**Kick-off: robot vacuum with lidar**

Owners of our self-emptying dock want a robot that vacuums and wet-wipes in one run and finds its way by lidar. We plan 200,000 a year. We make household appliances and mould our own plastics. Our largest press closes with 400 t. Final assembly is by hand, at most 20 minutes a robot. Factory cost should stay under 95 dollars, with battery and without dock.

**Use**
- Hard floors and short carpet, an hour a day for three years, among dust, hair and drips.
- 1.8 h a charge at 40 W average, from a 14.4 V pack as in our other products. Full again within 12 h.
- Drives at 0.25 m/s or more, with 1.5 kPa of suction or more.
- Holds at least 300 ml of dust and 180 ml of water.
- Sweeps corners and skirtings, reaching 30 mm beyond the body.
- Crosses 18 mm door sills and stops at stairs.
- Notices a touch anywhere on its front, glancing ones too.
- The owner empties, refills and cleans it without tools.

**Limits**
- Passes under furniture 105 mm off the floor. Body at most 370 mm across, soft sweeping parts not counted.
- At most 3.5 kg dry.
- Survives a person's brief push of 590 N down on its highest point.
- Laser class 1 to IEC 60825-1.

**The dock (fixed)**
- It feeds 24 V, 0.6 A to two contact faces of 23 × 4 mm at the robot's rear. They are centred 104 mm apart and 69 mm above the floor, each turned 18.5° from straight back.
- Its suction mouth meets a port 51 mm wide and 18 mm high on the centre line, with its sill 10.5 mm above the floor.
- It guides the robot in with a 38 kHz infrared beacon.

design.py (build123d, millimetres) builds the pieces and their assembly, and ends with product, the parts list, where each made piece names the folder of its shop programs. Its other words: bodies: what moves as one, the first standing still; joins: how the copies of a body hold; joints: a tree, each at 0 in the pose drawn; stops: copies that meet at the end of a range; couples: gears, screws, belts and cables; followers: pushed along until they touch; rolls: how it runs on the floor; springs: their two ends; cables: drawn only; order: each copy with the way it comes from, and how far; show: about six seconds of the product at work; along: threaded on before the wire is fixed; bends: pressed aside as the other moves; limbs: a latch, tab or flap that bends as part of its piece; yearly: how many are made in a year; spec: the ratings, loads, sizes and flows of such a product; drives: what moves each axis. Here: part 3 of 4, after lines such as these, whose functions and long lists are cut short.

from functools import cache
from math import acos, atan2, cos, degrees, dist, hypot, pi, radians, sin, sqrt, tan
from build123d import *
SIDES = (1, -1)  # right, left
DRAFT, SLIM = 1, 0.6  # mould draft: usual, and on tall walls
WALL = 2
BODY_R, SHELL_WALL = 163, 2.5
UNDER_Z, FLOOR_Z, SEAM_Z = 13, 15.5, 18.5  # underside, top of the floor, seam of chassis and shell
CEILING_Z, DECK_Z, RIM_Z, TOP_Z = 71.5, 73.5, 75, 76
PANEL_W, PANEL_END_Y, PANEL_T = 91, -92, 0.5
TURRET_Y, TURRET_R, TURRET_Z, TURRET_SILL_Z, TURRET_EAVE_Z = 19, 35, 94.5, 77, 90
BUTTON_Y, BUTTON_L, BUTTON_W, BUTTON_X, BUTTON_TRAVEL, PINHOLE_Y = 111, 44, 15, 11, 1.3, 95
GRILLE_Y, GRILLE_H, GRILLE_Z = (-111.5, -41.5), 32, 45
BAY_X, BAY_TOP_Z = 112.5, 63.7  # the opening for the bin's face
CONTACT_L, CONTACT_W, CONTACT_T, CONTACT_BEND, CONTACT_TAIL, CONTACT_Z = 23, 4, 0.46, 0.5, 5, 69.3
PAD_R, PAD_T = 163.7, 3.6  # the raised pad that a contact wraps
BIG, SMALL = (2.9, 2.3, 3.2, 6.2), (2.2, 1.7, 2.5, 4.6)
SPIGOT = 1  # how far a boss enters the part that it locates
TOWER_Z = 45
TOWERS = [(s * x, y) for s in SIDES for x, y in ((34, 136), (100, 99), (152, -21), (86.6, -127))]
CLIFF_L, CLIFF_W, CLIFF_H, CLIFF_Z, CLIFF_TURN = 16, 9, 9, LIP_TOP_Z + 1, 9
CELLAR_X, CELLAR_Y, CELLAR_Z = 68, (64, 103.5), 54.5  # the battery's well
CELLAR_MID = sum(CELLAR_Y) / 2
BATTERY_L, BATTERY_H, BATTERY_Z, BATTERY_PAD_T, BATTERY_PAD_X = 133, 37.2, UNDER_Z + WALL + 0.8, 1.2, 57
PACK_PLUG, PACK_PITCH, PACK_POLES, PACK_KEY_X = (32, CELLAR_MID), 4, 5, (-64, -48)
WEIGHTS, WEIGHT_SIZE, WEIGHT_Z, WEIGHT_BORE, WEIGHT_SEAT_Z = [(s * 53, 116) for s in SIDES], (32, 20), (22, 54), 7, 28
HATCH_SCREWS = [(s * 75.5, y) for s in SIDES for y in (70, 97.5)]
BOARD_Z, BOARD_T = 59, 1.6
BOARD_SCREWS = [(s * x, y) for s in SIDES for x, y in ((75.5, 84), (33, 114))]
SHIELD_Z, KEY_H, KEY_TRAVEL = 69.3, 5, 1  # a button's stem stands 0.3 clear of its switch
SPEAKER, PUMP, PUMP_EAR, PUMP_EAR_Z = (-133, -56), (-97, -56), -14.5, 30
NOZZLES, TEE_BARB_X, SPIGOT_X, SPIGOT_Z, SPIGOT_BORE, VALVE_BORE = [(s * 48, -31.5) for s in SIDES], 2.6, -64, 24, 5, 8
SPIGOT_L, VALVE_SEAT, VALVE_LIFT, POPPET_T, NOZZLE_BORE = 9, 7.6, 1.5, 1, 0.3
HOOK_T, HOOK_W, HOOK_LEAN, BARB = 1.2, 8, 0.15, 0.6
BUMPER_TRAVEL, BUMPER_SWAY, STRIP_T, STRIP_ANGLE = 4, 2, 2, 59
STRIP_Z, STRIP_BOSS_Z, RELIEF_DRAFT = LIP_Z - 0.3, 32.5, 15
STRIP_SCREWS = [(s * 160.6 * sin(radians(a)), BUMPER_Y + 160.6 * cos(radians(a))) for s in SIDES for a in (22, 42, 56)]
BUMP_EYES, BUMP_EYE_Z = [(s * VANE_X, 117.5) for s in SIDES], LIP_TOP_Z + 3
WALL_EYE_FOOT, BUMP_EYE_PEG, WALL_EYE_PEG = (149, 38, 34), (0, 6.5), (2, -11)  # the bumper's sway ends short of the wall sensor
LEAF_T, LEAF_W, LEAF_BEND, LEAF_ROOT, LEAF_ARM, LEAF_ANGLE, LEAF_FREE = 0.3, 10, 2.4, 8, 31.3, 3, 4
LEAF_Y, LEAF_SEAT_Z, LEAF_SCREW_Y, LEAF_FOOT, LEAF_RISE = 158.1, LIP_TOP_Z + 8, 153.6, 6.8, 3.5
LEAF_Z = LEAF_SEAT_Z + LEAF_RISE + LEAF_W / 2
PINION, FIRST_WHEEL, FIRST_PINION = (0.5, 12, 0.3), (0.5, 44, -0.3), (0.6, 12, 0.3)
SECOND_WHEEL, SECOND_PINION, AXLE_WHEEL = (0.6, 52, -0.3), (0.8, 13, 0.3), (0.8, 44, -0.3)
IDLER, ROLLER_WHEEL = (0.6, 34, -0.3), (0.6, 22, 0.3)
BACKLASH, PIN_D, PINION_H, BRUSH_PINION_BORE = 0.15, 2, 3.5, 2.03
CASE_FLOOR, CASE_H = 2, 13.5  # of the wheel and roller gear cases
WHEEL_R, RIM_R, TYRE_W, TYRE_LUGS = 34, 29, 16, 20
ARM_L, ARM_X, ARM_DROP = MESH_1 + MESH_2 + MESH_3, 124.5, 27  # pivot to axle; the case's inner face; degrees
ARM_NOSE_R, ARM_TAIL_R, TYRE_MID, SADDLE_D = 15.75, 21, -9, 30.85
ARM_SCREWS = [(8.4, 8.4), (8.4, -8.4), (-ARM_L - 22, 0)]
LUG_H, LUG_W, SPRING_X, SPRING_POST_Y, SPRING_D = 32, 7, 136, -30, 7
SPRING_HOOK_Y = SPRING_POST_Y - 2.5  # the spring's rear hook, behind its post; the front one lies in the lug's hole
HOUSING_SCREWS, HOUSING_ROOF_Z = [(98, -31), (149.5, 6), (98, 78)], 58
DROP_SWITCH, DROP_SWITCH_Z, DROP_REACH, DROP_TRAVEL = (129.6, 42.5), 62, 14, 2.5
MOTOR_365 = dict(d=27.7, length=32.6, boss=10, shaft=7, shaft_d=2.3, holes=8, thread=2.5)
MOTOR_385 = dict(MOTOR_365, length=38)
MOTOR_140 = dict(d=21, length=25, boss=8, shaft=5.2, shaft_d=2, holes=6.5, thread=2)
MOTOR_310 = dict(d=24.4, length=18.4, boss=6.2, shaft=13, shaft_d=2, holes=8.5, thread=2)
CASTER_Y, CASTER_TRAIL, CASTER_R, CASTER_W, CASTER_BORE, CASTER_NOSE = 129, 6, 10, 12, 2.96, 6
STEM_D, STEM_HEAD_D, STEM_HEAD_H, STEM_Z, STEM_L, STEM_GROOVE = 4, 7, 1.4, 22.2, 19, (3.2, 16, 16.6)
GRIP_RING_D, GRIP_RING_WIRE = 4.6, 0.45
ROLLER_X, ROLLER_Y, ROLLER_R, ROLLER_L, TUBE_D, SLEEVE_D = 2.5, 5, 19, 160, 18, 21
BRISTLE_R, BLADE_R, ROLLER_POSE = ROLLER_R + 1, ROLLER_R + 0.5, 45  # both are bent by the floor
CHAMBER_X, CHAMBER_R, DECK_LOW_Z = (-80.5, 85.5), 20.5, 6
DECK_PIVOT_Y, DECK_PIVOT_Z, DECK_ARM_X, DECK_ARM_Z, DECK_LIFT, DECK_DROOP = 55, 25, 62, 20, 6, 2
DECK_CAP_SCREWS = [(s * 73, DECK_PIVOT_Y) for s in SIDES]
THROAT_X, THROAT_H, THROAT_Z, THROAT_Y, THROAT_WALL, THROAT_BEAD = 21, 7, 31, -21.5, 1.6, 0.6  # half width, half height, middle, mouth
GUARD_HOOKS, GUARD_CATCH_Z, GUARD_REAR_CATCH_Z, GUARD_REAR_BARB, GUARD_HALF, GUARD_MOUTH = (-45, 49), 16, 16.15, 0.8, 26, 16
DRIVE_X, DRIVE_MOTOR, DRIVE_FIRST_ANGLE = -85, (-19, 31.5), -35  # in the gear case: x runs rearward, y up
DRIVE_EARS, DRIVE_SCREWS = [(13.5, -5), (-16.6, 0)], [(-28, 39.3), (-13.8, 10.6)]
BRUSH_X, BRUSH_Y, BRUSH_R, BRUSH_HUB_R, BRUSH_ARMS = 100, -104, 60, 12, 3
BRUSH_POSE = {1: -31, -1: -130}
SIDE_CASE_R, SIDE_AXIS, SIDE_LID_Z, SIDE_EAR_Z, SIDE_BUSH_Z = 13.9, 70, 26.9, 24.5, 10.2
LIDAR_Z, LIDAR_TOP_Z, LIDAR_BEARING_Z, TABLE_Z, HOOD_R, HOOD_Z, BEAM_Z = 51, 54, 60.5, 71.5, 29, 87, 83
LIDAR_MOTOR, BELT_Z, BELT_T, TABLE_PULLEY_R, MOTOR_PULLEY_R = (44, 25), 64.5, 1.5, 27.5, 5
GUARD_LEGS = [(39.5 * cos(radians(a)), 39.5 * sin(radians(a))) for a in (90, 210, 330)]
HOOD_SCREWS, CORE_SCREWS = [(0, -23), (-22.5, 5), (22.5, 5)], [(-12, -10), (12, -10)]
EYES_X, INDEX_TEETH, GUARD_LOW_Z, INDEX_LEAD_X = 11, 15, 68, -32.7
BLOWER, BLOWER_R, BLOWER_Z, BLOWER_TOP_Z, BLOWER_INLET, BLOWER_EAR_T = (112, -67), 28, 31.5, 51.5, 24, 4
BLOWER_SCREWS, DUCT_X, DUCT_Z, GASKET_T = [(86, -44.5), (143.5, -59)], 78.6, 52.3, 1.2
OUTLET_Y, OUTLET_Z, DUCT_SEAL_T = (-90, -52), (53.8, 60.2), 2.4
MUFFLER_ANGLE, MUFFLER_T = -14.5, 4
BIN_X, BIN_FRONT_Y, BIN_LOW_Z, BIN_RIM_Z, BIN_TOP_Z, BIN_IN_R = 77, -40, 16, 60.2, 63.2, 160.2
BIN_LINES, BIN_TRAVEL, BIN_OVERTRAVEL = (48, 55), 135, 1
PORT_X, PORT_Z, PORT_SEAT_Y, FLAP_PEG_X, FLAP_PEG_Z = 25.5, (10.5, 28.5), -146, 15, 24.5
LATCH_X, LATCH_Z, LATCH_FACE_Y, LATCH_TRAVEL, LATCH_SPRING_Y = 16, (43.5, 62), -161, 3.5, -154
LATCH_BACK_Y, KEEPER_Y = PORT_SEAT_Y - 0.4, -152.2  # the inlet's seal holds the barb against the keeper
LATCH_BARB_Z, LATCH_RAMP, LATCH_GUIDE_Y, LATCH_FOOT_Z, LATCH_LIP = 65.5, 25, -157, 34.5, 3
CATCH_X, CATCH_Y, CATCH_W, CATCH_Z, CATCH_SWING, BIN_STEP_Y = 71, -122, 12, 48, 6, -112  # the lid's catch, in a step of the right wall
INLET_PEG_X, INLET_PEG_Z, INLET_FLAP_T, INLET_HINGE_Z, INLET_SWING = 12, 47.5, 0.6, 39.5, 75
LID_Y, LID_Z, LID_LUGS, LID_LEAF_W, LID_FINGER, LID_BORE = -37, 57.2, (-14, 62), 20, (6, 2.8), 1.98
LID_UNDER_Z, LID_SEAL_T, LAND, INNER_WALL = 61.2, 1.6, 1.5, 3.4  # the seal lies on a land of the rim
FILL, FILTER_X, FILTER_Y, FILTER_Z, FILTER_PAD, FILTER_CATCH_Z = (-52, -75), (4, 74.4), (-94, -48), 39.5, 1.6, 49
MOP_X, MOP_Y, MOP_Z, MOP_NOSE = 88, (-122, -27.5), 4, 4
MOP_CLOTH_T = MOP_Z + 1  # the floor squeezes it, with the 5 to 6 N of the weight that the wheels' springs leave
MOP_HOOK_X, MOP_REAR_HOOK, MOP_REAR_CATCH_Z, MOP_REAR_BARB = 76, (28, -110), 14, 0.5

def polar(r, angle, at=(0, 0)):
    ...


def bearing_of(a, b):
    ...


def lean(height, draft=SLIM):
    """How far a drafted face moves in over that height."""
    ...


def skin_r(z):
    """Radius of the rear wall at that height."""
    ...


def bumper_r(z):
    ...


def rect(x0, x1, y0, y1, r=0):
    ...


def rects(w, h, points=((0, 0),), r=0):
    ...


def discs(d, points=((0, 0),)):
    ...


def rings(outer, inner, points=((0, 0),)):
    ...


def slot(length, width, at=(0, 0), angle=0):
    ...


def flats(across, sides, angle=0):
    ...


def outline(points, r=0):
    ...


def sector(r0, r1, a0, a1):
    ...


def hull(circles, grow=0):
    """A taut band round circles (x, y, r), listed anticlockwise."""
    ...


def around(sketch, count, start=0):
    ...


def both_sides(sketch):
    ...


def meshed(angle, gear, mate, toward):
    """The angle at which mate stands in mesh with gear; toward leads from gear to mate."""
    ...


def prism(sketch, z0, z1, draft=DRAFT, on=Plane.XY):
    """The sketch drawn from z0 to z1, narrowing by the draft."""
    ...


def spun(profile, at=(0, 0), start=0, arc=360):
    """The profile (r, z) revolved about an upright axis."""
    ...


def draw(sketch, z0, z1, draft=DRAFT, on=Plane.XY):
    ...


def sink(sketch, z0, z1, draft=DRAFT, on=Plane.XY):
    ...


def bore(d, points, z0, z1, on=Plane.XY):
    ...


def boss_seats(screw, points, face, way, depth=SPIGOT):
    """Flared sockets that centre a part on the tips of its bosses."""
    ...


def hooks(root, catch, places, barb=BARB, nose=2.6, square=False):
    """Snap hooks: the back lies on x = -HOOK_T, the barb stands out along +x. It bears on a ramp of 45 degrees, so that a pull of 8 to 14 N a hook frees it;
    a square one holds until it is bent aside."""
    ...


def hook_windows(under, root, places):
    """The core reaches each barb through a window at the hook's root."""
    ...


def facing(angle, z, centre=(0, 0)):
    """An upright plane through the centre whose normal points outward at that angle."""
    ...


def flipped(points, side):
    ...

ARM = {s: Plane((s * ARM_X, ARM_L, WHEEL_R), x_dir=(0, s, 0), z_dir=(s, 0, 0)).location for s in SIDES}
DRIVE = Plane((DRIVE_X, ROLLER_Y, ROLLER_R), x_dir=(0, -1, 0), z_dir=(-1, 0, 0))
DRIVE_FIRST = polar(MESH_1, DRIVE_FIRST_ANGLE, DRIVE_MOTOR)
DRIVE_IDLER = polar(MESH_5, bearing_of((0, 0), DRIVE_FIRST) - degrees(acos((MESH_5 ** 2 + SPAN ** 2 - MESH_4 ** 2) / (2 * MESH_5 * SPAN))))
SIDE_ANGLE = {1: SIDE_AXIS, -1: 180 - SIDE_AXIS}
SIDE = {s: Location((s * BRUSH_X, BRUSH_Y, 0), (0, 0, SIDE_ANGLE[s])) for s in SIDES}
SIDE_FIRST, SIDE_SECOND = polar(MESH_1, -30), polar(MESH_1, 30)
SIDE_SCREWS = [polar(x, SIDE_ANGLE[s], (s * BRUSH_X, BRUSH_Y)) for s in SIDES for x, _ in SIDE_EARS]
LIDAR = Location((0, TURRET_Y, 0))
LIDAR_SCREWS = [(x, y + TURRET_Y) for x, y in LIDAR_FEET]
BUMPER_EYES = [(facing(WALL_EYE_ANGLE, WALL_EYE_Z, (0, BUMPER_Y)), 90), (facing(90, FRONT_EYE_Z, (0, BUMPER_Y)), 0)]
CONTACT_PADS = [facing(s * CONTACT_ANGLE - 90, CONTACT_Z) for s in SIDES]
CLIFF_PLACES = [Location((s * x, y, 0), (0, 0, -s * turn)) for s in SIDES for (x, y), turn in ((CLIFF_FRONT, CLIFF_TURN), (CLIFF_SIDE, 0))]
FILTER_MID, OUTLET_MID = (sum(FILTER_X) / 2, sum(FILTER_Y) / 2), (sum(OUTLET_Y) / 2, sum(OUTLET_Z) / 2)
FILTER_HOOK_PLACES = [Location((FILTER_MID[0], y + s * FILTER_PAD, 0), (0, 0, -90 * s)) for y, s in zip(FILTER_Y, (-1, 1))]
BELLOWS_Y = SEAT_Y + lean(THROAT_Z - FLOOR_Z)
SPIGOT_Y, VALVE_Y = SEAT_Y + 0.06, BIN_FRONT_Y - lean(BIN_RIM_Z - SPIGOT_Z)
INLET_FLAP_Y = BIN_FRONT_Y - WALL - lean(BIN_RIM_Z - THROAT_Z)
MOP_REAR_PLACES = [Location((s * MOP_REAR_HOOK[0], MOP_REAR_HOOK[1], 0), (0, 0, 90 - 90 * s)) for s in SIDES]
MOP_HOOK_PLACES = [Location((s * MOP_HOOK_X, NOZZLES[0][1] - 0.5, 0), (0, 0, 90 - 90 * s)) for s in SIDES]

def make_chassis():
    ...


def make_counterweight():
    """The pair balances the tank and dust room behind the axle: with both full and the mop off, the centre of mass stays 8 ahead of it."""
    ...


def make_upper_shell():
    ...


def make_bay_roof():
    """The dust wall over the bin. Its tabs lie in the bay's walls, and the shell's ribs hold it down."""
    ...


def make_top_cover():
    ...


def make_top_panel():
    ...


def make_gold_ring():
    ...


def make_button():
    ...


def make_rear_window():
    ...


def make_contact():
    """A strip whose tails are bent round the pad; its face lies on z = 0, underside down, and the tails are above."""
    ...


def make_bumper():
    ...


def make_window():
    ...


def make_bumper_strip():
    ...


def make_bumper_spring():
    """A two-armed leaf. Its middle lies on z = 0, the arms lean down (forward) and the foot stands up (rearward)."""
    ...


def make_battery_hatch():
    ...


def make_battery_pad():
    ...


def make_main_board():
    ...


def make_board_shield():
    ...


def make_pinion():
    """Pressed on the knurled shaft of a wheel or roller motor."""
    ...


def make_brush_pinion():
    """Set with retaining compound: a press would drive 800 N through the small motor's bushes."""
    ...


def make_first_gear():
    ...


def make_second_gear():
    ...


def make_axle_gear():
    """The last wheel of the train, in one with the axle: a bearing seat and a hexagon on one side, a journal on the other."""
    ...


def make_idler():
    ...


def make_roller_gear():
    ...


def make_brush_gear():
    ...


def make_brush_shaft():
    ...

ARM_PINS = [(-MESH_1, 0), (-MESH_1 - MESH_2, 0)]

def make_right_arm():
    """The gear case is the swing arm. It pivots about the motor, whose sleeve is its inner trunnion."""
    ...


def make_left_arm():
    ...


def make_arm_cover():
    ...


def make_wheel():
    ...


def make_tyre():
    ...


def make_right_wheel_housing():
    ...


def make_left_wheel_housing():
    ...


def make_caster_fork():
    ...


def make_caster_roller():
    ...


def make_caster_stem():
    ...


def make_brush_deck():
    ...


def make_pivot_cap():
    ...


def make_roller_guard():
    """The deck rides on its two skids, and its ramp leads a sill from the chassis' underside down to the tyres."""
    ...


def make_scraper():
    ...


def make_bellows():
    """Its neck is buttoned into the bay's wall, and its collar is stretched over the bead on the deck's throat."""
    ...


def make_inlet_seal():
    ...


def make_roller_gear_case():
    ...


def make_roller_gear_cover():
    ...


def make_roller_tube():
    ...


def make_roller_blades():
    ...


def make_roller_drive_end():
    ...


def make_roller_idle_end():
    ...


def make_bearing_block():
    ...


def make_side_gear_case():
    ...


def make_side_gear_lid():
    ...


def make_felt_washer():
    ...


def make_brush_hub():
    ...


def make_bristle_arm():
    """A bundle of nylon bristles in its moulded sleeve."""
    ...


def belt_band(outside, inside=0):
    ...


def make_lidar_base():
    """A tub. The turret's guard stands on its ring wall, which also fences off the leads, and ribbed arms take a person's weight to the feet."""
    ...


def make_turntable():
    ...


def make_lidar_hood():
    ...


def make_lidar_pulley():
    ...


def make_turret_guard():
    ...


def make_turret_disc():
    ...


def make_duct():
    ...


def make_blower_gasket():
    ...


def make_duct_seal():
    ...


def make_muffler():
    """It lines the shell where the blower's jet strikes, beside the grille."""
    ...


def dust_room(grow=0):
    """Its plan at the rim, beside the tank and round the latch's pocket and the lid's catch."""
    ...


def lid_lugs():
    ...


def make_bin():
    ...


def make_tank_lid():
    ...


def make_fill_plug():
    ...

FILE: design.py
def lid_catch():
    """An arm whose square barb lies under the bin's ledge; a thumb under its foot frees it."""
    x, z, foot = CATCH_X + 0.1, CATCH_Z, CATCH_Z - 5.5
    section = outline([(x, LID_UNDER_Z + 1), (x, z), (x - 1.05, z), (x - 1.05, z - 0.7), (x + 0.3, z - 3.2), (x + 0.3, foot), (x + 4, foot), (x + 4, foot + 1.7),
                       (x + 1.6, foot + 1.7), (x + 1.6, LID_UNDER_Z + 1)])
    return prism(section, -CATCH_Y - CATCH_W / 2, -CATCH_Y + CATCH_W / 2, SLIM, Plane.XZ)


def make_bin_lid():
    (reach, r), under, (y0, y1) = LID_FINGER, LID_UNDER_Z, FILTER_Y
    with BuildPart() as p:
        ears = [(x1 + 0.3, x1 + 3.3) if x0 > 0 else (x0 - 3.3, x0 - 0.3) for x0, x1 in lid_lugs()]
        leaves = [rect(x - LID_LEAF_W / 2, x + LID_LEAF_W / 2, -50, LID_Y + reach + 0.5, 2) for x in LID_LUGS]  # they carry the ears when the lid lies on its stop
        plan = dust_room(LAND) + rect(BIN_X - 10, BIN_X, BIN_STEP_Y + 0.5, BIN_FRONT_Y - 3) + leaves
        draw(plan + rect(CATCH_X - 10, CATCH_X + 2, CATCH_Y - CATCH_W / 2 - 1, BIN_STEP_Y + 1), under, BIN_TOP_Z)
        add(lid_catch())
        hooks(under, FILTER_CATCH_Z, FILTER_HOOK_PLACES, square=True)  # the filter rises with the lid
        for x0, x1 in ears:
            ear = discs(2 * r, [(LID_Y, LID_Z)]) + rect(LID_Y, LID_Y + reach, LID_Z - r, LID_Z) + rect(LID_Y - r, LID_Y + reach, LID_Z, under)
            add(prism(ear, x0, x1, 0, Plane.YZ) & prism(rect(x0, x1, LID_Y - r, LID_Y + reach), under, LID_Z - r, SLIM))
            bore(PIN_D + 0.2, [(LID_Y, LID_Z)], x0, x1, Plane.YZ)
        draw(rect(-21, CATCH_X - 6, -132, -130.5) + rect(-21, -19.5, -132, -50), under, under - 2.5)
        draw(rects(30, 1.5, [(sum(FILTER_X) / 2, y) for y in (y0 + 3, y1 - 3)]), under, FILTER_Z + 13.1, SLIM)  # they hold the filter down against the suction
        draw(rects(6, 10, [(x, -136) for x in (-16, 40)]), BIN_TOP_Z, BAY_TOP_Z - 0.1, 75)  # short skids, by which the bay's roof presses the rear edge on its seal
    return p.part


def make_lid_seal():
    """It lies on the dust room's rim and on the filter's frame, and is open at the spout."""
    (x0, x1), (y0, y1) = FILTER_X, FILTER_Y
    with BuildPart() as p:
        dirty = dust_room(-1.8) - rect(x0 - 1.5, 90, y0 - 1.5, 0)
        clean = rect(x0 + 1.8, x1 - 1.8, y0 + 1.8, y1 - 1.8) + rect(x1 - 4, 90, *OUTLET_Y)
        hook = rects(HOOK_W + 1, 3, [(FILTER_MID[0], y1 + FILTER_PAD + 1.3)])
        extrude(dust_room(LAND) - dirty - clean - hook, LID_SEAL_T)
    return p.part


def make_filter_frame():
    """It hangs from the lid's two hooks, each of which lies between two cheeks."""
    (x0, x1), (y0, y1), spout = FILTER_X, FILTER_Y, OUTLET_Z[0] - 1.3
    lug = rect(-1.6, FILTER_PAD + 1, -HOOK_W / 2 - 1.7, HOOK_W / 2 + 1.7) - rect(-2, 0, -HOOK_W / 2 - 0.2, HOOK_W / 2 + 0.2)
    with BuildPart() as p:
        draw(rect(x0, x1, y0, y1, 2), BIN_RIM_Z, FILTER_Z, SLIM)
        draw(rect(x1 - 1, BIN_X - 0.2, OUTLET_Y[0] - 1.2, OUTLET_Y[1] + 1.2), BIN_RIM_Z, spout, SLIM)
        add([place * prism(lug, BIN_RIM_Z, FILTER_CATCH_Z, SLIM) for place in FILTER_HOOK_PLACES])
        sink(rect(x0 + 1.5, x1 - 1.5, y0 + 1.5, y1 - 1.5, 1), BIN_RIM_Z, FILTER_Z + 1.5, SLIM)
        sink(rect(x1 - 4, BIN_X + 2, *OUTLET_Y), BIN_RIM_Z, OUTLET_Z[0], SLIM)
        sink(rects(18, y1 - y0 - 9, [((x0 + x1) / 2 + k * 21, (y0 + y1) / 2) for k in (-1, 0, 1)], 2), FILTER_Z, FILTER_Z + 1.5, 0)
    return p.part


def filter_outline(inset=1.8):
    return rects(FILTER_X[1] - FILTER_X[0] - 2 * inset, FILTER_Y[1] - FILTER_Y[0] - 2 * inset, r=1)


def make_filter_mesh():
    with BuildPart() as p:
        extrude(filter_outline(), 0.5)
    return p.part


def make_filter_sponge():
    with BuildPart() as p:
        extrude(filter_outline(), 3)
    return p.part


def barbed_pegs(points, neck, nose):
    """Rubber pegs that are pulled through the bin's wall."""
    add([spun([(0, 0), (1.6, 0), (1.6, -neck), (2.2, -neck), (2.2, -neck - 0.6), (0.9, -neck - nose), (0, -neck - nose)], point) for point in points])


def make_inlet_flap():
    """It hangs inside the inlet: 60 Pa of suction lift it, and it falls shut on the dirt. Built with y upward from the inlet's middle."""
    wide, top = THROAT_X + 1.8, INLET_PEG_Z + 3 - THROAT_Z
    with BuildPart() as p:
        draw(rect(-wide, wide, -THROAT_H - 2.5, top, 3), 0, INLET_FLAP_T)
        draw(rect(1 - wide, wide - 1, INLET_HINGE_Z + 1 - THROAT_Z, top - 0.5, 2), INLET_FLAP_T, 1.8)
        barbed_pegs([(s * INLET_PEG_X, INLET_PEG_Z - THROAT_Z) for s in SIDES], WALL + 0.2, 1.4)
    return p.part


def make_port_flap():
    row = FLAP_PEG_Z - sum(PORT_Z) / 2
    with BuildPart() as p:
        extrude(rects(2 * PORT_X - 2, PORT_Z[1] - PORT_Z[0] - 1.4, r=1.5), 1.2)
        draw(rects(2 * PORT_X - 4, 4.6, [(0, row)], 1), 1.2, 2.4)
        barbed_pegs([(s * FLAP_PEG_X, row) for s in SIDES], INNER_WALL + 0.4, 3)
        sink(rects(2 * PORT_X + 1, 1.4, [(0, row - 3.2)]), 1.2, 0.6, 20)  # it hinges at this groove
    return p.part


def latch_cup(inset=0):
    return rect(inset - LATCH_X, LATCH_X - inset, LATCH_Z[0] + inset, 80, 5 - inset) & rect(-30, 30, 0, LATCH_Z[1] + inset)


def latch_window():
    """The core reaches the back of the finger's lip through it."""
    floor = LATCH_Z[0] + 2.2
    return prism(rect(-10.4, 10.4, floor - 0.2, floor + LATCH_LIP + 0.3), 0, 10.5)


def make_latch():
    """Built lying on its back: y is up in the robot, z points rearward. A finger in the cup presses it down, and draws the bin out by the lip."""
    depth, wide, barb = LATCH_BACK_Y - LATCH_FACE_Y, PORT_X - 0.5, LATCH_BACK_Y - KEEPER_Y - 0.05
    guide, ramp = LATCH_BACK_Y - LATCH_GUIDE_Y - 0.12, (LATCH_BARB_Z - BIN_TOP_Z) / tan(radians(LATCH_RAMP))
    side = Plane(origin=(0, 0, 0), x_dir=(0, 0, 1), z_dir=(-1, 0, 0))
    with BuildPart() as p:
        draw(rect(-wide, wide, LATCH_FOOT_Z, BIN_RIM_Z, 1), 0, WALL)
        draw(latch_cup(), 0, depth, SLIM)
        sink(latch_cup(2.2), depth, 3, DRAFT)
        # Runners that follow the pocket's draft with 0.25 of play, the lip and the barb
        taper = outline([(0, LATCH_FOOT_Z), (guide - lean(BIN_RIM_Z - LATCH_FOOT_Z), LATCH_FOOT_Z), (guide, BIN_RIM_Z), (0, BIN_RIM_Z)])
        add(prism(both_sides(rect(wide - 2, wide, LATCH_FOOT_Z + 1, BIN_RIM_Z)), 0, guide, SLIM) & prism(taper, -wide, wide, 0, side))
        draw(both_sides(rect(wide - 3, wide - 1, BIN_RIM_Z - 4, BIN_RIM_Z - 0.5)), 0, -0.25)
        draw(rect(-10, 10, LATCH_Z[0] + 1, LATCH_Z[0] + 2.2 + LATCH_LIP), 10.5, 12.5)
        add(latch_window(), mode=Mode.SUBTRACT)
        draw(outline([(0, LATCH_Z[1] - 1), (barb, LATCH_Z[1] - 1), (barb, LATCH_BARB_Z), (ramp, LATCH_BARB_Z), (0, BIN_TOP_Z)]), -8, 8, 0, side)
    return p.part


def make_latch_trim():
    with BuildPart() as p:
        draw(latch_cup() - latch_cup(2.2), 0, 1.3, 8)
    return p.part


def mop_outline(inset=0):
    clear = discs(2 * (BRUSH_R + 2.5 + inset), [(s * BRUSH_X, BRUSH_Y) for s in SIDES])
    with BuildSketch() as s:
        add(rect(inset - MOP_X, MOP_X - inset, MOP_Y[0] + inset, MOP_Y[1] - inset) - clear)
        fillet(s.vertices(), 3)
    return s.sketch

def make_mop_plate():
    """Two hooks at the front and two short ones under the bin hold it flat; a ramp leads over a rug's edge."""
    low, top, front = MOP_Z, MOP_Z + WALL, MOP_Y[1]
    with BuildPart() as p:
        draw(mop_outline(), low, top)
        draw(outline([(front - 1, low), (front, low), (front + MOP_NOSE, low + MOP_NOSE), (front + MOP_NOSE, top + MOP_NOSE), (front, top), (front - 1, top)]),
             3 - MOP_X, MOP_X - 3, 0, Plane.YZ)
        draw(both_sides(rect(19.2, 20.8, MOP_Y[0] + 5, MOP_Y[1] - 3)) + rect(-66, 66, -39, -37.4), top, UNDER_Z)
        hooks(top, FLOOR_Z, MOP_HOOK_PLACES)
        hooks(top, MOP_REAR_CATCH_Z, MOP_REAR_PLACES, MOP_REAR_BARB, BIN_LOW_Z - 0.2 - MOP_REAR_CATCH_Z)
        hook_windows(low, top, MOP_HOOK_PLACES + MOP_REAR_PLACES)
        bore(4, NOZZLES, low, top)
    return p.part


def make_mop_cloth():
    with BuildPart() as p:
        extrude(mop_outline(), MOP_CLOTH_T)
    return p.part


# ---------------------------------------------------------------- coil springs: wire, outside, coils, free and fitted length

WHEEL_SPRING = (0.9, SPRING_D, 60, 65.5, ARM_L - SPRING_HOOK_Y)  # from hook to hook
WHEEL_SPRING_TENSION = 3.5  # newtons, wound in
LATCH_SPRING = (0.5, 6, 7, 20, LATCH_Z[0] - PORT_Z[1] - WALL)
BUTTON_SPRING = (0.35, 5.5, 4, 7.5, TOP_Z - 1.5 - 69.5)


def coil(wire, outer, coils, free, fitted):
    with BuildPart() as p:
        extrude(rings(outer, outer - 2 * wire), fitted)
    return p.part


def make_wheel_spring():
    return coil(*WHEEL_SPRING)


def make_latch_spring():
    return coil(*LATCH_SPRING)


def make_button_spring():
    return coil(*BUTTON_SPRING)


# ---------------------------------------------------------------- bought parts

def tapping_screw(d, length):
    head, height = 1.9 * d, 0.83 * d
    with BuildPart() as p:
        add(spun([(0, -length), (0.1 * d, -length), (d / 2, 0.8 * d - length), (d / 2, 0), (head / 2, 0), (head / 2, 0.58 * height), (0.33 * head, height), (0, height)]))
        sink(rects(0.8 * d, 0.2 * d) + rects(0.2 * d, 0.8 * d), height, 0.4 * height, 0)
    return p.part


def pan_screw(d, length):
    with BuildPart() as p:
        add(spun([(0, -length), (0.38 * d, -length), (d / 2, 0.12 * d - length), (d / 2, 0), (d, 0), (d, 0.37 * d), (0.6 * d, 0.82 * d), (0, 0.82 * d)]))
        sink(rects(0.8 * d, 0.2 * d) + rects(0.2 * d, 0.8 * d), 0.82 * d, 0.35 * d, 0)
    return p.part


def dowel(d, length):
    with BuildPart() as p:
        extrude(discs(d), length)
        chamfer(p.edges().filter_by(GeomType.CIRCLE), d / 10)
    return p.part


def bearing_ring(d, outside, width, outer):
    split = d + 0.32 * (outside - d)
    with BuildPart() as p:
        extrude(rings(outside, split + 0.1) if outer else rings(split, d), width)
    return p.part


def grip_ring():
    """It closes into the stem's groove when the caster is pulled out to be cleaned."""
    with BuildPart() as p:
        with BuildSketch(Plane.XZ):
            with Locations(((GRIP_RING_D - GRIP_RING_WIRE) / 2, GRIP_RING_WIRE / 2)):
                Circle(GRIP_RING_WIRE / 2)
        revolve(axis=Axis.Z, revolution_arc=300)
    return p.part


def motor_can(d, length, boss, shaft, shaft_d, holes, thread, encoder=False):
    """Front face on z = 0, shaft along +z, tapped holes and terminals on the y axis."""
    with BuildPart() as p:
        extrude(discs(d), -length)
        chamfer(p.edges().filter_by(GeomType.CIRCLE), 0.6)
        draw(discs(boss), 0, 1.5, 0)
        bore(d - 6, [(0, 0)], -3.8, 2.5 - length)
        bore(thread, [(0, s * holes) for s in SIDES], 0, -3.6)
        draw(rects(2.5, 0.8, [(0, s * (d / 2 - 3.5)) for s in SIDES]), -length, -length - 2.5, 0)
        if encoder:
            draw(discs(d - 2), -length - 1.5, -length - 2.7, 0)
            draw(rect(-7, 7, 7.5, 11), -length - 2.7, -length - 7, 0)
        bore(shaft_d + 0.1, [(0, 0)], 2, -length - 3)
    return p.part


def motor_rotor(d, length, boss, shaft, shaft_d, holes, thread, encoder=False):
    with BuildPart() as p:
        draw(discs(shaft_d), shaft, -length - (6.5 if encoder else 0), 0)
        draw(discs(d - 6.6), -4, 2.7 - length, 0)
        if encoder:
            draw(discs(13), -length - 3.5, -length - 6.5, 0)
    return p.part


def motor_threads(motor):
    return [{"male": False, "d": motor["thread"], "pitch": 0.45 if motor["thread"] > 2 else 0.4, "from": [0, s * motor["holes"], 0], "to": [0, s * motor["holes"], -3.6]} for s in SIDES]


def blower_housing():
    (x, y), top = BLOWER, BLOWER_TOP_Z
    with BuildPart() as p:
        draw(discs(2 * BLOWER_R, [BLOWER]) + rect(x, x + 26, y + BLOWER_R - 15, y + BLOWER_R), BLOWER_Z, top, 0)
        for ear in BLOWER_SCREWS:
            draw(hull([(*ear, 4.4), (x, y, 12)]), top, top - BLOWER_EAR_T, 0)
        sink(discs(2 * BLOWER_R - 3, [BLOWER]) + rect(x, x + 27, y + BLOWER_R - 13.5, y + BLOWER_R - 1.5), BLOWER_Z + 1.5, top - 1.5, 0)
        draw(discs(22, [BLOWER]), BLOWER_Z, BLOWER_Z + 7, 0)  # stator and its driver
        bore(3.1, [BLOWER], BLOWER_Z + 1.5, BLOWER_Z + 7)
        bore(BLOWER_INLET, [BLOWER], top - 1.5, top)
        bore(BIG[2], BLOWER_SCREWS, top - BLOWER_EAR_T, top)
        bore(5.5, BLOWER_SCREWS, top - SPIGOT - 0.1, top)
        boss_seats(BIG, BLOWER_SCREWS, top - BLOWER_EAR_T, 1)
    return p.part


def impeller():
    low = BLOWER_Z + 7.2
    with BuildPart() as p:
        add(spun([(0, BLOWER_Z + 1.7), (1.5, BLOWER_Z + 1.7), (1.5, low), (11.4, low), (11.4, BLOWER_Z + 2.2), (13.4, BLOWER_Z + 2.2), (13.4, low), (23, low), (23, low + 1.2),
                  (5, low + 1.2), (2, low + 5), (0, low + 5)]))
        draw(around(outline([(11, -0.5), (18, -4.5), (20.2, -10.6), (20.9, -9.4), (18.7, -3.7), (11.4, 0.4)]), 9), low + 1.2, low + 9.6, 0)
        draw(rings(46.2, BLOWER_INLET), low + 9.6, low + 10.6, 0)
    return p.part


def battery_pack():
    """Eight 18650 cells in shrink sleeve; on top lie the protection board, five pads 3.2 wide, and at the other end the key's groove."""
    with BuildPart() as p:
        draw(rects(37.6, BATTERY_H, [(0, BATTERY_H / 2)], 9), -BATTERY_L / 2, BATTERY_L / 2, 0, Plane.YZ)
        draw(rect(-44, 18, -8, 8) + rect(46, 60, -8, 8), BATTERY_H, CELLAR_Z - BATTERY_Z, 0)
        sink(rect(-BATTERY_L / 2, PACK_KEY_X[1] + 2, -1.8, 1.8), BATTERY_H, BATTERY_H - 5.5, 0)
    return p.part


def pack_pins():
    return [((k - (PACK_POLES - 1) / 2) * PACK_PITCH, 0) for k in range(PACK_POLES)]


def battery_connector():
    """It hangs under the main board, through the well's roof; its sprung pins are drawn pressed in by the pack's pads."""
    with BuildPart() as p:
        draw(rects(PACK_POLES * PACK_PITCH + 2, 7), 0, -5, 0)
        chamfer(p.faces().sort_by(Axis.Z)[0].edges(), 0.8)
        draw(discs(2, pack_pins()), -5, BATTERY_Z + BATTERY_H - BOARD_Z, 0)
    return p.part


def lidar_core():
    """Laser, lens and line sensor on their board, with the turning coil below."""
    z = TABLE_Z + 4.5
    with BuildPart() as p:
        draw(rect(-17, 17, -15, 14, 3), z, z + 1.2, 0)
        draw(rect(-16, 16, 0, 13, 1), z, BEAM_Z + 3, 0)
        draw(discs(6.6, [(s * EYES_X, BEAM_Z - 0.5) for s in SIDES]), -12, -22.5, 0, Plane.XZ)
        draw(rings(13, 4), z, TABLE_Z - 3.5, 0)
        bore(SMALL[2], CORE_SCREWS, z, z + 1.2)
    return p.part


def lidar_coil():
    with BuildPart() as p:
        draw(discs(20.8), 0, 1.2, 0)
        draw(rings(19, 14), 1.2, 6, 0)
        draw(discs(3), 1.2, 5, 0)
    return p.part


def belt():
    with BuildPart() as p:
        extrude(belt_band(BELT_T), BELT_T / 2, both=True)
    return p.part


def index_eye():
    with BuildPart() as p:
        draw(rects(8, 5), 0, 6.5, 0)
        sink(rects(3, 6), 2.5, 6.5, 0)
    return p.part


def cliff_eye():
    with BuildPart() as p:
        draw(rects(CLIFF_L, CLIFF_W), 0, CLIFF_H, 0)
        draw(discs(4.5, [(s * 3.5, 0) for s in SIDES]), 0, -3, 0)
    return p.part


def bump_eye():
    with BuildPart() as p:
        draw(rect(-4, 4, -3.5, 6, 1), 0, 1.8, 0)
        draw(rect(-7.5, 7.5, 4, 15.5, 1) - rect(-5, 5, 9, 16), 0, 7, 0)
        bore(2.1, [BUMP_EYE_PEG], 0, 2.5)
        bore(SMALL[2], [(0, 0)], 0, 1.8)
    return p.part


def wall_eye():
    with BuildPart() as p:
        draw(rect(-3, 4, -16, 3.5, 1), 0, 1.8, 0)
        draw(rect(-1, 6, -17, -7), 0, 31, 0)
        draw(discs(6, [(-12, z) for z in (8, 24)]), 6, 7.5, 0, Plane.YZ)
        bore(2.1, [WALL_EYE_PEG], 0, 2.5)
        bore(SMALL[2], [(0, 0)], 0, 1.8)
    return p.part


def dock_eye():
    with BuildPart() as p:
        draw(rects(7, 4), 0, -6.5, 0)
        draw(discs(3.6, [(0, -4)]), 2, 3.5, 0, Plane.XZ)
    return p.part


def drop_switch():
    """A detector switch with a mounting tab; its plunger points along +y."""
    with BuildPart() as p:
        draw(rect(-2.4, 2.4, -2.6, 5, 1), 0, 1.8, 0)
        draw(rect(-2.6, 2.6, 3.2, DROP_REACH - DROP_TRAVEL - 0.3), -3.5, 2.5, 0)
        bore(2.5, [(0, -0.5)], -DROP_REACH, 4 - DROP_REACH, Plane.XZ)
        bore(3.9, [(0, -0.5)], 4 - DROP_REACH, 5 + DROP_TRAVEL - DROP_REACH, Plane.XZ)
        bore(SMALL[2], [(0, 0)], 0, 1.8)
    return p.part


def drop_plunger():
    with BuildPart() as p:
        draw(discs(2.4, [(0, -0.5)]), -DROP_REACH, 4 - DROP_REACH, 0, Plane.XZ)
        draw(discs(3.8, [(0, -0.5)]), 4 - DROP_REACH, 5 - DROP_REACH, 0, Plane.XZ)
    return p.part


def key_switch():
    with BuildPart() as p:
        draw(rects(6, 6), 0, 3.5, 0)
        draw(rects(8.6, 1.2), 0, 0.3, 0)
        bore(3.6, [(0, 0)], 2.8, 3.5)
        bore(4.7, [(0, 0)], 2 - KEY_TRAVEL, 2.8)
    return p.part


def key_plunger():
    with BuildPart() as p:
        draw(discs(4.6), 2, 2.8, 0)
        draw(discs(3.5), 2.8, KEY_H, 0)
    return p.part


def speaker():
    with BuildPart() as p:
        add(spun([(0, 1.5), (9.5, 0.6), (9.5, 0), (11.5, 0), (11.5, 3), (7, 4.5), (7, 8), (0, 8)]))
    return p.part


def pump():
    with BuildPart() as p:
        draw(discs(16.9), 0, 34, 0)
        draw(discs(3, [(0, s * 4) for s in SIDES]), 34, 39, 0)
        draw(hull([(0, 0, 6), (PUMP_EAR, 0, 3)]) - discs(SMALL[2], [(PUMP_EAR, 0)]), PUMP_EAR_Z - FLOOR_Z, PUMP_EAR_Z - FLOOR_Z + 1.8, 0)
    return p.part


def tank_valve():
    """A grommet whose funnel leads the spigot in from 1.7 aside, and whose lip grips it. Behind its seat lies the poppet's cage, open to the tank on both sides."""
    r, back = VALVE_BORE / 2, VALVE_SEAT + VALVE_LIFT + POPPET_T + BIN_OVERTRAVEL
    with BuildPart() as p:
        add(spun([(3.2, -0.8), (r + 1.4, -0.8), (r + 1.4, 0), (r + 0.4, 0), (r + 0.4, WALL), (r + 0.9, WALL), (r + 0.9, WALL + 0.7), (r - 0.2, 4), (r - 0.2, back + 1.2),
                  (0, back + 1.2), (0, back), (2.5, back), (2.5, VALVE_SEAT), (1.6, VALVE_SEAT), (1.6, 3.2), (1.1, 2.6), (1.1, 2.2)]))
        sink(rects(VALVE_BORE, 2.4), VALVE_SEAT, back, 0)
    return p.part


def tank_poppet():
    """The spigot holds it open by its forked stem; its spring seats it before the spigot has left the lip."""
    head, tip = VALVE_SEAT + VALVE_LIFT, VALVE_Y - SPIGOT_Y + SPIGOT_L
    with BuildPart() as p:
        draw(discs(4.8), head, head + POPPET_T, 0)
        draw(discs(3) & rects(3, 0.8), head, tip, 0)
        sink(rects(1.2, 2), tip, tip + 1.5, 0)
    return p.part


def water_spigot():
    """Its flange takes the bin's push; the shank is pressed into the bay's wall."""
    r = SPIGOT_BORE / 2 + 0.04
    with BuildPart() as p:
        add(spun([(0.7, -SPIGOT_L), (0.9, -SPIGOT_L), (1.5, 1.5 - SPIGOT_L), (1.5, -0.9), (4, -0.9), (4, 0), (r, 0), (r, 2.6), (1.5, 3.8), (1.5, 8.6), (0.7, 8.6)]))
    return p.part


def drip_nozzle(barbs):
    """With a second barb, it passes the water on. Its metering bore drives the water over the cross hose's crest, so that both nozzles drip alike."""
    with BuildPart() as p:
        add(spun([(0, -8), (1.4, -8), (2.04, -5), (2.04, 0), (0, 0)]))
        draw(slot(6.2 + max(barbs) - min(barbs), 6), 0, 2.4, 0)
        draw(discs(3, [(x, 0) for x in barbs]), 2.4, 7, 0)
        sink(slot(1.5 + max(barbs) - min(barbs), 1.4), 0.7, 1.7, 0)
        bore(1.4, [(x, 0) for x in barbs], 1.7, 7)
        bore(NOZZLE_BORE, [(0, 0)], -8, 0.7)
    return p.part


def pleated_filter():
    length = FILTER_X[1] - FILTER_X[0] - 6
    folds = [(-length / 2 + k * length / 24, 0.8 + 6.4 * (k % 2)) for k in range(25)]
    width = FILTER_Y[1] - FILTER_Y[0] - 6
    with BuildPart() as p:
        draw(filter_outline(1.65) - rects(length - 0.4, width - 0.4), 0, 8, 0)
        draw(outline([(x, z - 0.6) for x, z in folds] + [(x, z + 0.6) for x, z in folds[::-1]]), -width / 2, width / 2, 0, Plane.XZ)
    return p.part


def bristle_row():
    """Tufts on a backing strip, set in a V."""
    r, half = SLEEVE_D / 2, ROLLER_L / 2
    with BuildPart() as p:
        draw(sector(r, r + 1, -31, 31), 1 - half, half - 1, 0)
        add([prism(flats(2.2, 6), r + 0.5, BRISTLE_R, 0, facing(21 - 42 * abs(z) / half, z)) for z in range(-75, 76, 5)])
    return p.part


# ---------------------------------------------------------------- where the copies stand

def at(point, z=0, turn=0):
    return Location((point[0], point[1], z), (0, 0, turn))


def driven_down(points, z, frame=Location()):
    return [frame * at(point, z) for point in points]


def driven_up(points, z, frame=Location()):
    return [frame * at(point, z) * Rot(180, 0, 0) for point in points]


def motor_holes(motor, centre, angle):
    return [polar(s * motor["holes"], angle, centre) for s in SIDES]


def rearward(x, y, z):
    return Plane((x, y, z), x_dir=(1, 0, 0), z_dir=(0, -1, 0)).location


def forward(x, y, z):
    return Plane((x, y, z), x_dir=(1, 0, 0), z_dir=(0, 1, 0)).location


def rightward(x, y, z):
    return Plane((x, y, z), x_dir=(0, 1, 0), z_dir=(1, 0, 0)).location


TRAIN = [ARM[1], ARM[-1] * Rot(0, 0, 180)]
AXLE = (-ARM_L, 0)
SECOND_TURN = meshed(0, AXLE_WHEEL, SECOND_PINION, 0)
FIRST_TURN = meshed(SECOND_TURN, SECOND_WHEEL, FIRST_PINION, 0)
PINION_TURN = meshed(FIRST_TURN, FIRST_WHEEL, PINION, 0)
GEARBOX, ROLLER = DRIVE.location, rightward(ROLLER_X, ROLLER_Y, ROLLER_R)
IDLER_TURN = meshed(0, ROLLER_WHEEL, IDLER, bearing_of((0, 0), DRIVE_IDLER))
DRIVE_FIRST_TURN = meshed(IDLER_TURN, IDLER, FIRST_PINION, bearing_of(DRIVE_IDLER, DRIVE_FIRST))
DRIVE_PINION_TURN = meshed(DRIVE_FIRST_TURN, FIRST_WHEEL, PINION, DRIVE_FIRST_ANGLE + 180)
BRUSH_TURN = {s: BRUSH_POSE[s] - SIDE_ANGLE[s] for s in SIDES}
SIDE_SECOND_TURN = {s: meshed(BRUSH_TURN[s], FIRST_WHEEL, PINION, 30) for s in SIDES}
SIDE_FIRST_TURN = {s: meshed(SIDE_SECOND_TURN[s], FIRST_WHEEL, PINION, -90) for s in SIDES}
SIDE_PINION_TURN = {s: meshed(SIDE_FIRST_TURN[s], FIRST_WHEEL, PINION, 150) for s in SIDES}
SIDE_MOTOR = [SIDE[s] * at((0, 0), SIDE_LID_Z + WALL, -30) * Rot(180, 0, 0) for s in SIDES]
SPRING_Z, CASTER_AXLE_Y = WHEEL_R + LUG_H, CASTER_Y - CASTER_TRAIL
DROP_SWITCHES = [(s * DROP_SWITCH[0], DROP_SWITCH[1]) for s in SIDES]
DOCK_EYES = [polar(156.3, s * 10 - 90) for s in SIDES]

if __name__ == "__main__":
    screw_9, screw_13, small_6, small_9 = (tapping_screw(d, length) for d, length in ((2.9, 9.5), (2.9, 13), (2.2, 6.5), (2.2, 9.5)))
    m2, m25, pin_16, pin_14, pin_10 = pan_screw(2, 4), pan_screw(2.5, 5), dowel(2, 16), dowel(2, 14), dowel(2, 10)
    pinion, first_gear, second_gear, axle_gear, brush_gear = make_pinion(), make_first_gear(), make_second_gear(), make_axle_gear(), make_brush_gear()
    arm_cover, wheel, tyre, wheel_spring, button, contact = make_arm_cover(), make_wheel(), make_tyre(), make_wheel_spring(), make_button(), make_contact()
    side_case, side_lid, brush_shaft, brush_hub, bristle_arm = make_side_gear_case(), make_side_gear_lid(), make_brush_shaft(), make_brush_hub(), make_bristle_arm()
    assembly = Compound(children=[
        # Body
        Location() * make_chassis(),  # Chassis-1
        *[at(point) * make_counterweight() for point in WEIGHTS],  # Counterweight
        *[place * screw_13 for place in driven_down(WEIGHTS, WEIGHT_SEAT_Z)],  # Weight screw
        Location() * make_bay_roof(),  # Bay roof-1
        Location() * make_upper_shell(),  # Upper shell-1
        *[place * screw_9 for place in driven_up(TOWERS, TOWER_Z - WALL)],  # Shell screw
        Location() * make_top_cover(),  # Top cover-1
        Pos(0, 0, TOP_Z - PANEL_T) * make_top_panel(),  # Top panel-1
        Pos(0, TURRET_Y, TOP_Z - PANEL_T) * make_gold_ring(),  # Gold ring-1
        *[at((0, BUTTON_Y), 0, turn) * button for turn in (0, 180)],  # Button
        *[Pos(s * BUTTON_X, BUTTON_Y, 69.5) * make_button_spring() for s in SIDES],  # Button spring
        Location() * make_rear_window(),  # Rear window-1
        *[pad.offset(PAD_R + CONTACT_T).location * Rot(180, 0, 0) * contact for pad in CONTACT_PADS],  # Contact
        *[at(point, CEILING_Z, s * 10) * dock_eye() for s, point in zip(SIDES, DOCK_EYES)],  # Dock receiver
        # Bumper
        Location() * make_bumper(),  # Bumper-1
        *[plane.offset(bumper_r(plane.origin.Z) - WALL + 0.1).location * Rot(0, 0, angle) * make_window() for plane, angle in BUMPER_EYES],  # Window
        Location() * make_bumper_strip(),  # Bumper strip-1
        *[place * small_6 for place in driven_up(STRIP_SCREWS, STRIP_Z - STRIP_T)],  # Strip screw
        rearward(0, LEAF_Y + LEAF_T, LEAF_Z) * make_bumper_spring(),  # Bumper spring-1
        Pos(0, LEAF_SCREW_Y, LEAF_SEAT_Z + LEAF_T) * small_6,  # Spring screw-1
        # Supply, board and sensors
        Pos(0, CELLAR_MID, BATTERY_Z) * battery_pack(),  # Battery-1
        at(PACK_PLUG, BOARD_Z) * battery_connector(),  # Battery connector-1
        *[Pos(s * BATTERY_PAD_X, CELLAR_MID, UNDER_Z + WALL) * make_battery_pad() for s in SIDES],  # Battery pad
        Location() * make_battery_hatch(),  # Battery hatch-1
        *[place * screw_9 for place in driven_up(HATCH_SCREWS, UNDER_Z)],  # Hatch screw
        Pos(0, 0, BOARD_Z) * make_main_board(),  # Main board-1
        *[Pos(s * BUTTON_X, BUTTON_Y, BOARD_Z + BOARD_T) * key_switch() for s in SIDES],  # Key switch
        *[Pos(s * BUTTON_X, BUTTON_Y, BOARD_Z + BOARD_T) * key_plunger() for s in SIDES],  # Key plunger
        Location() * make_board_shield(),  # Board shield-1
        *[place * screw_9 for place in driven_down(BOARD_SCREWS, BOARD_Z + BOARD_T + 1.4)],  # Board screw
        *[place * Pos(0, 0, CLIFF_Z) * cliff_eye() for place in CLIFF_PLACES],  # Cliff sensor
        *[at(point, BUMP_EYE_Z) * bump_eye() for point in BUMP_EYES],  # Bump sensor
        Pos(*WALL_EYE_FOOT) * wall_eye(),  # Wall sensor-1
        *[place * small_6 for place in driven_down(BUMP_EYES, BUMP_EYE_Z + 1.8) + driven_down([WALL_EYE_FOOT], WALL_EYE_FOOT[2] + 1.8)],  # Sensor screw
        at(SPEAKER, FLOOR_Z) * speaker(),  # Speaker-1
        # Wheel modules, right then left
        ARM[1] * make_right_arm(),  # Right arm-1
        ARM[-1] * make_left_arm(),  # Left arm-1
        *[frame * arm_cover for frame in TRAIN],  # Arm cover
        *[place * small_9 for frame in TRAIN for place in driven_down(ARM_SCREWS, CASE_H + WALL, frame)],  # Arm screw
        *[ARM[s] * motor_can(**MOTOR_365, encoder=True) for s in SIDES],  # Wheel motor
        *[ARM[s] * motor_rotor(**MOTOR_365, encoder=True) for s in SIDES],  # Wheel motor rotor
        *[place * m25 for frame in TRAIN for place in driven_down(motor_holes(MOTOR_365, (0, 0), 90), CASE_FLOOR, frame)],  # Wheel motor screw
        *[frame * at((0, 0), 3.25, PINION_TURN) * pinion for frame in TRAIN],  # Pinion
        *[frame * at(point) * pin_16 for frame in TRAIN for point in ARM_PINS],  # Gear pin
        *[frame * at(ARM_PINS[0], 0, FIRST_TURN) * first_gear for frame in TRAIN],  # First gear
        *[frame * at(ARM_PINS[1], 0, SECOND_TURN) * second_gear for frame in TRAIN],  # Second gear
        *[frame * at(AXLE) * axle_gear for frame in TRAIN],  # Axle gear
        *[frame * at(AXLE, -5) * bearing_ring(8, 16, 5, True) for frame in TRAIN],  # Axle bearing outer
        *[frame * at(AXLE, -5) * bearing_ring(8, 16, 5, False) for frame in TRAIN],  # Axle bearing inner
        *[frame * at(AXLE) * wheel for frame in TRAIN],  # Wheel
        *[frame * at(AXLE, TYRE_MID) * tyre for frame in TRAIN],  # Tyre
        *[place * screw_9 for frame in TRAIN for place in driven_up([AXLE], -15, frame)],  # Wheel screw
        Location() * make_right_wheel_housing(),  # Right wheel housing-1
        Location() * make_left_wheel_housing(),  # Left wheel housing-1
        *[place * screw_9 for s in SIDES for place in driven_down(flipped(HOUSING_SCREWS, s), WHEEL_R + SPIGOT + WALL)],  # Housing screw
        *[rearward(s * SPRING_X, ARM_L, SPRING_Z) * wheel_spring for s in SIDES],  # Wheel spring
        *[at(point, DROP_SWITCH_Z) * drop_switch() for point in DROP_SWITCHES],  # Drop switch
        *[at(point, DROP_SWITCH_Z) * drop_plunger() for point in DROP_SWITCHES],  # Drop plunger
        *[place * small_6 for place in driven_down(DROP_SWITCHES, DROP_SWITCH_Z + 1.8)],  # Switch screw
        # Caster
        Pos(0, CASTER_Y, 0) * make_caster_fork(),  # Caster fork-1
        Pos(0, CASTER_Y, STEM_Z) * make_caster_stem(),  # Caster stem-1
        Pos(0, CASTER_Y, STEM_Z + STEM_GROOVE[1]) * grip_ring(),  # Caster clip-1
        rightward(0, CASTER_AXLE_Y, CASTER_R) * make_caster_roller(),  # Caster roller-1
        rightward(-14, CASTER_AXLE_Y, CASTER_R) * dowel(3, 28),  # Caster axle-1
        # Brush deck
        Location() * make_brush_deck(),  # Brush deck-1
        *[at(point, DECK_PIVOT_Z + 2.7, turn) * make_pivot_cap() for point, turn in zip(DECK_CAP_SCREWS, (0, 180))],  # Pivot cap
        *[place * screw_9 for place in driven_down(DECK_CAP_SCREWS, DECK_PIVOT_Z + 2.7 + WALL)],  # Cap screw
        GEARBOX * make_roller_gear_case(),  # Roller gear case-1
        GEARBOX * make_roller_gear_cover(),  # Roller gear cover-1
        *[place * small_6 for place in driven_down(DRIVE_EARS, CASE_FLOOR, GEARBOX) + driven_down(DRIVE_SCREWS, CASE_H + WALL, GEARBOX)],  # Gearbox screw
        GEARBOX * at(DRIVE_MOTOR, 0, DRIVE_FIRST_ANGLE) * motor_can(**MOTOR_385),  # Roller motor-1
        GEARBOX * at(DRIVE_MOTOR) * motor_rotor(**MOTOR_385),  # Roller motor rotor-1
        *[place * m25 for place in driven_down(motor_holes(MOTOR_385, DRIVE_MOTOR, DRIVE_FIRST_ANGLE + 90), CASE_FLOOR, GEARBOX)],  # Roller motor screw
        GEARBOX * at(DRIVE_MOTOR, 3.25, DRIVE_PINION_TURN) * pinion,  # Pinion-3
        *[GEARBOX * at(point) * pin_16 for point in (DRIVE_FIRST, DRIVE_IDLER)],  # Gear pin
        GEARBOX * at(DRIVE_FIRST, 0, DRIVE_FIRST_TURN) * first_gear,  # First gear-3
        GEARBOX * at(DRIVE_IDLER, 0, IDLER_TURN) * make_idler(),  # Idler-1
        GEARBOX * make_roller_gear(),  # Roller gear-1
        ROLLER * make_roller_tube(),  # Roller tube-1
        ROLLER * Rot(0, 0, ROLLER_POSE) * make_roller_blades(),  # Roller blades-1
        *[ROLLER * Rot(0, 0, ROLLER_POSE + turn) * bristle_row() for turn in (90, 270)],  # Bristle row
        ROLLER * Pos(0, 0, -ROLLER_L / 2) * make_roller_drive_end(),  # Roller drive end-1
        ROLLER * Pos(0, 0, ROLLER_L / 2) * Rot(180, 0, 0) * make_roller_idle_end(),  # Roller idle end-1
        ROLLER * Pos(0, 0, ROLLER_L / 2 - 5.5) * dowel(3, 12),  # Roller pin-1
        ROLLER * Pos(0, 0, ROLLER_L / 2 + 3.5) * bearing_ring(3, 7, 3, True),  # Roller bearing outer-1
        ROLLER * Pos(0, 0, ROLLER_L / 2 + 3.5) * bearing_ring(3, 7, 3, False),  # Roller bearing inner-1
        ROLLER * Pos(0, 0, ROLLER_L / 2 + 3.5) * make_bearing_block(),  # Bearing block-1
        Location() * make_roller_guard(),  # Roller guard-1
        Pos(ROLLER_X, ROLLER_Y - GUARD_MOUTH, DECK_LOW_Z - WALL) * make_scraper(),  # Scraper-1
        forward(0, BELLOWS_Y, THROAT_Z) * make_bellows(),  # Bellows-1
        rearward(0, BELLOWS_Y, THROAT_Z) * Rot(-SLIM, 0, 0) * make_inlet_seal(),  # Inlet seal-1
        # Side brushes, right then left
        *[SIDE[s] * side_case for s in SIDES],  # Side gear case
        *[SIDE[s] * side_lid for s in SIDES],  # Side gear lid
        *[place * screw_13 for place in driven_down(SIDE_SCREWS, SIDE_LID_Z + WALL)],  # Side drive screw
        *[place * motor_can(**MOTOR_140) for place in SIDE_MOTOR],  # Brush motor

        *[place * motor_rotor(**MOTOR_140) for place in SIDE_MOTOR],  # Brush motor rotor
        *[place * m2 for s in SIDES for place in driven_up(motor_holes(MOTOR_140, (0, 0), 60), SIDE_LID_Z, SIDE[s])],  # Brush motor screw
        *[SIDE[s] * at((0, 0), 23.7, SIDE_PINION_TURN[s]) * make_brush_pinion() for s in SIDES],  # Brush pinion
        *[SIDE[s] * at(point, FLOOR_Z) * pin_14 for s in SIDES for point in (SIDE_FIRST, SIDE_SECOND)],  # Brush gear pin
        *[SIDE[s] * place * brush_gear for s in SIDES for place in (at(SIDE_FIRST, 23.9, SIDE_FIRST_TURN[s]), at(SIDE_SECOND, 20.9, SIDE_SECOND_TURN[s]))],  # Brush gear
        *[SIDE[s] * Rot(0, 0, BRUSH_TURN[s]) * brush_shaft for s in SIDES],  # Brush shaft
        *[SIDE[s] * Pos(0, 0, SIDE_BUSH_Z - 1) * make_felt_washer() for s in SIDES],  # Felt washer
        *[SIDE[s] * Rot(0, 0, BRUSH_TURN[s]) * brush_hub for s in SIDES],  # Brush hub
        *[SIDE[s] * Rot(0, 0, BRUSH_TURN[s] + 360 * k / BRUSH_ARMS) * bristle_arm for s in SIDES for k in range(BRUSH_ARMS)],  # Bristle arm
        # Lidar
        LIDAR * make_lidar_base(),  # Lidar base-1
        *[place * screw_9 for place in driven_down(LIDAR_SCREWS, LIDAR_TOP_Z)],  # Lidar screw
        LIDAR * at(LIDAR_MOTOR, LIDAR_Z, 30) * motor_can(**MOTOR_310),  # Lidar motor-1
        LIDAR * at(LIDAR_MOTOR, LIDAR_Z) * motor_rotor(**MOTOR_310),  # Lidar motor rotor-1
        *[place * pan_screw(2, 5) for place in driven_down(motor_holes(MOTOR_310, LIDAR_MOTOR, 120), LIDAR_TOP_Z, LIDAR)],  # Lidar motor screw
        LIDAR * at(LIDAR_MOTOR) * make_lidar_pulley(),  # Lidar pulley-1
        LIDAR * Pos(0, 0, BELT_Z) * belt(),  # Lidar belt-1
        LIDAR * Pos(0, 0, LIDAR_BEARING_Z) * bearing_ring(25, 37, 7, True),  # Lidar bearing outer-1
        LIDAR * Pos(0, 0, LIDAR_BEARING_Z) * bearing_ring(25, 37, 7, False),  # Lidar bearing inner-1
        LIDAR * Pos(0, 0, 63) * lidar_coil(),  # Lidar coil-1
        LIDAR * Pos(0.7 - TABLE_PULLEY_R, 0, LIDAR_TOP_Z) * index_eye(),  # Index sensor-1
        LIDAR * make_turntable(),  # Turntable-1
        LIDAR * lidar_core(),  # Lidar core-1
        LIDAR * make_lidar_hood(),  # Lidar hood-1
        *[place * small_6 for place in driven_down(CORE_SCREWS, TABLE_Z + 5.7, LIDAR) + driven_down(HOOD_SCREWS, HOOD_Z + 1.6, LIDAR)],  # Head screw
        LIDAR * make_turret_guard(),  # Turret guard-1
        *[place * small_9 for place in driven_up(GUARD_LEGS, LIDAR_Z, LIDAR)],  # Guard screw
        LIDAR * Pos(0, 0, TURRET_Z) * make_turret_disc(),  # Turret disc-1
        # Air
        Location() * blower_housing(),  # Blower-1
        at(BLOWER) * impeller(),  # Impeller-1
        at(BLOWER, DUCT_Z - GASKET_T) * make_blower_gasket(),  # Blower gasket-1
        Location() * make_duct(),  # Duct-1
        *[place * screw_13 for place in driven_down(BLOWER_SCREWS, DUCT_Z + 1.5)],  # Blower screw
        rightward(DUCT_X - DUCT_SEAL_T, *OUTLET_MID) * make_duct_seal(),  # Duct seal-1
        facing(MUFFLER_ANGLE, GRILLE_Z).offset(skin_r(GRILLE_Z) - SHELL_WALL - MUFFLER_T).location * make_muffler(),  # Muffler-1
        # Bin and tank
        Location() * make_bin(),  # Bin-1
        Location() * make_tank_lid(),  # Tank lid-1
        at(FILL, BIN_TOP_Z - 2) * make_fill_plug(),  # Fill plug-1
        rearward(SPIGOT_X, VALVE_Y, SPIGOT_Z) * tank_valve(),  # Tank valve-1
        rearward(SPIGOT_X, VALVE_Y, SPIGOT_Z) * tank_poppet(),  # Tank poppet-1
        rearward(0, INLET_FLAP_Y, THROAT_Z) * make_inlet_flap(),  # Inlet flap-1
        Location() * make_bin_lid(),  # Bin lid-1
        Pos(0, 0, LID_UNDER_Z - LID_SEAL_T) * make_lid_seal(),  # Lid seal-1
        *[rightward(x, LID_Y, LID_Z) * pin_10 for x in (LID_LUGS[0] - 7, LID_LUGS[1] - 3)],  # Lid pin
        Location() * make_filter_frame(),  # Filter frame-1
        at(FILTER_MID, FILTER_Z + 1.5) * make_filter_mesh(),  # Filter mesh-1
        at(FILTER_MID, FILTER_Z + 2) * make_filter_sponge(),  # Filter sponge-1
        at(FILTER_MID, FILTER_Z + 5) * pleated_filter(),  # Pleated filter-1
        rearward(0, PORT_SEAT_Y, sum(PORT_Z) / 2) * make_port_flap(),  # Port flap-1
        rearward(0, LATCH_BACK_Y, 0) * make_latch(),  # Latch-1
        rearward(0, LATCH_FACE_Y, 0) * make_latch_trim(),  # Latch trim-1
        Pos(0, LATCH_SPRING_Y, PORT_Z[1] + WALL) * make_latch_spring(),  # Latch spring-1
        # Water and mop
        forward(SPIGOT_X, SPIGOT_Y, SPIGOT_Z) * water_spigot(),  # Water spigot-1
        at(PUMP, FLOOR_Z) * pump(),  # Pump-1
        at((PUMP[0] + PUMP_EAR, PUMP[1]), PUMP_EAR_Z + 1.8) * small_6,  # Pump screw-1
        at(NOZZLES[0], FLOOR_Z + 2) * drip_nozzle([0]),  # Drip nozzle-1
        at(NOZZLES[1], FLOOR_Z + 2) * drip_nozzle([-TEE_BARB_X, TEE_BARB_X]),  # Drip tee-1
        Location() * make_mop_plate(),  # Mop plate-1
        Location() * make_mop_cloth(),  # Mop cloth-1
    ])
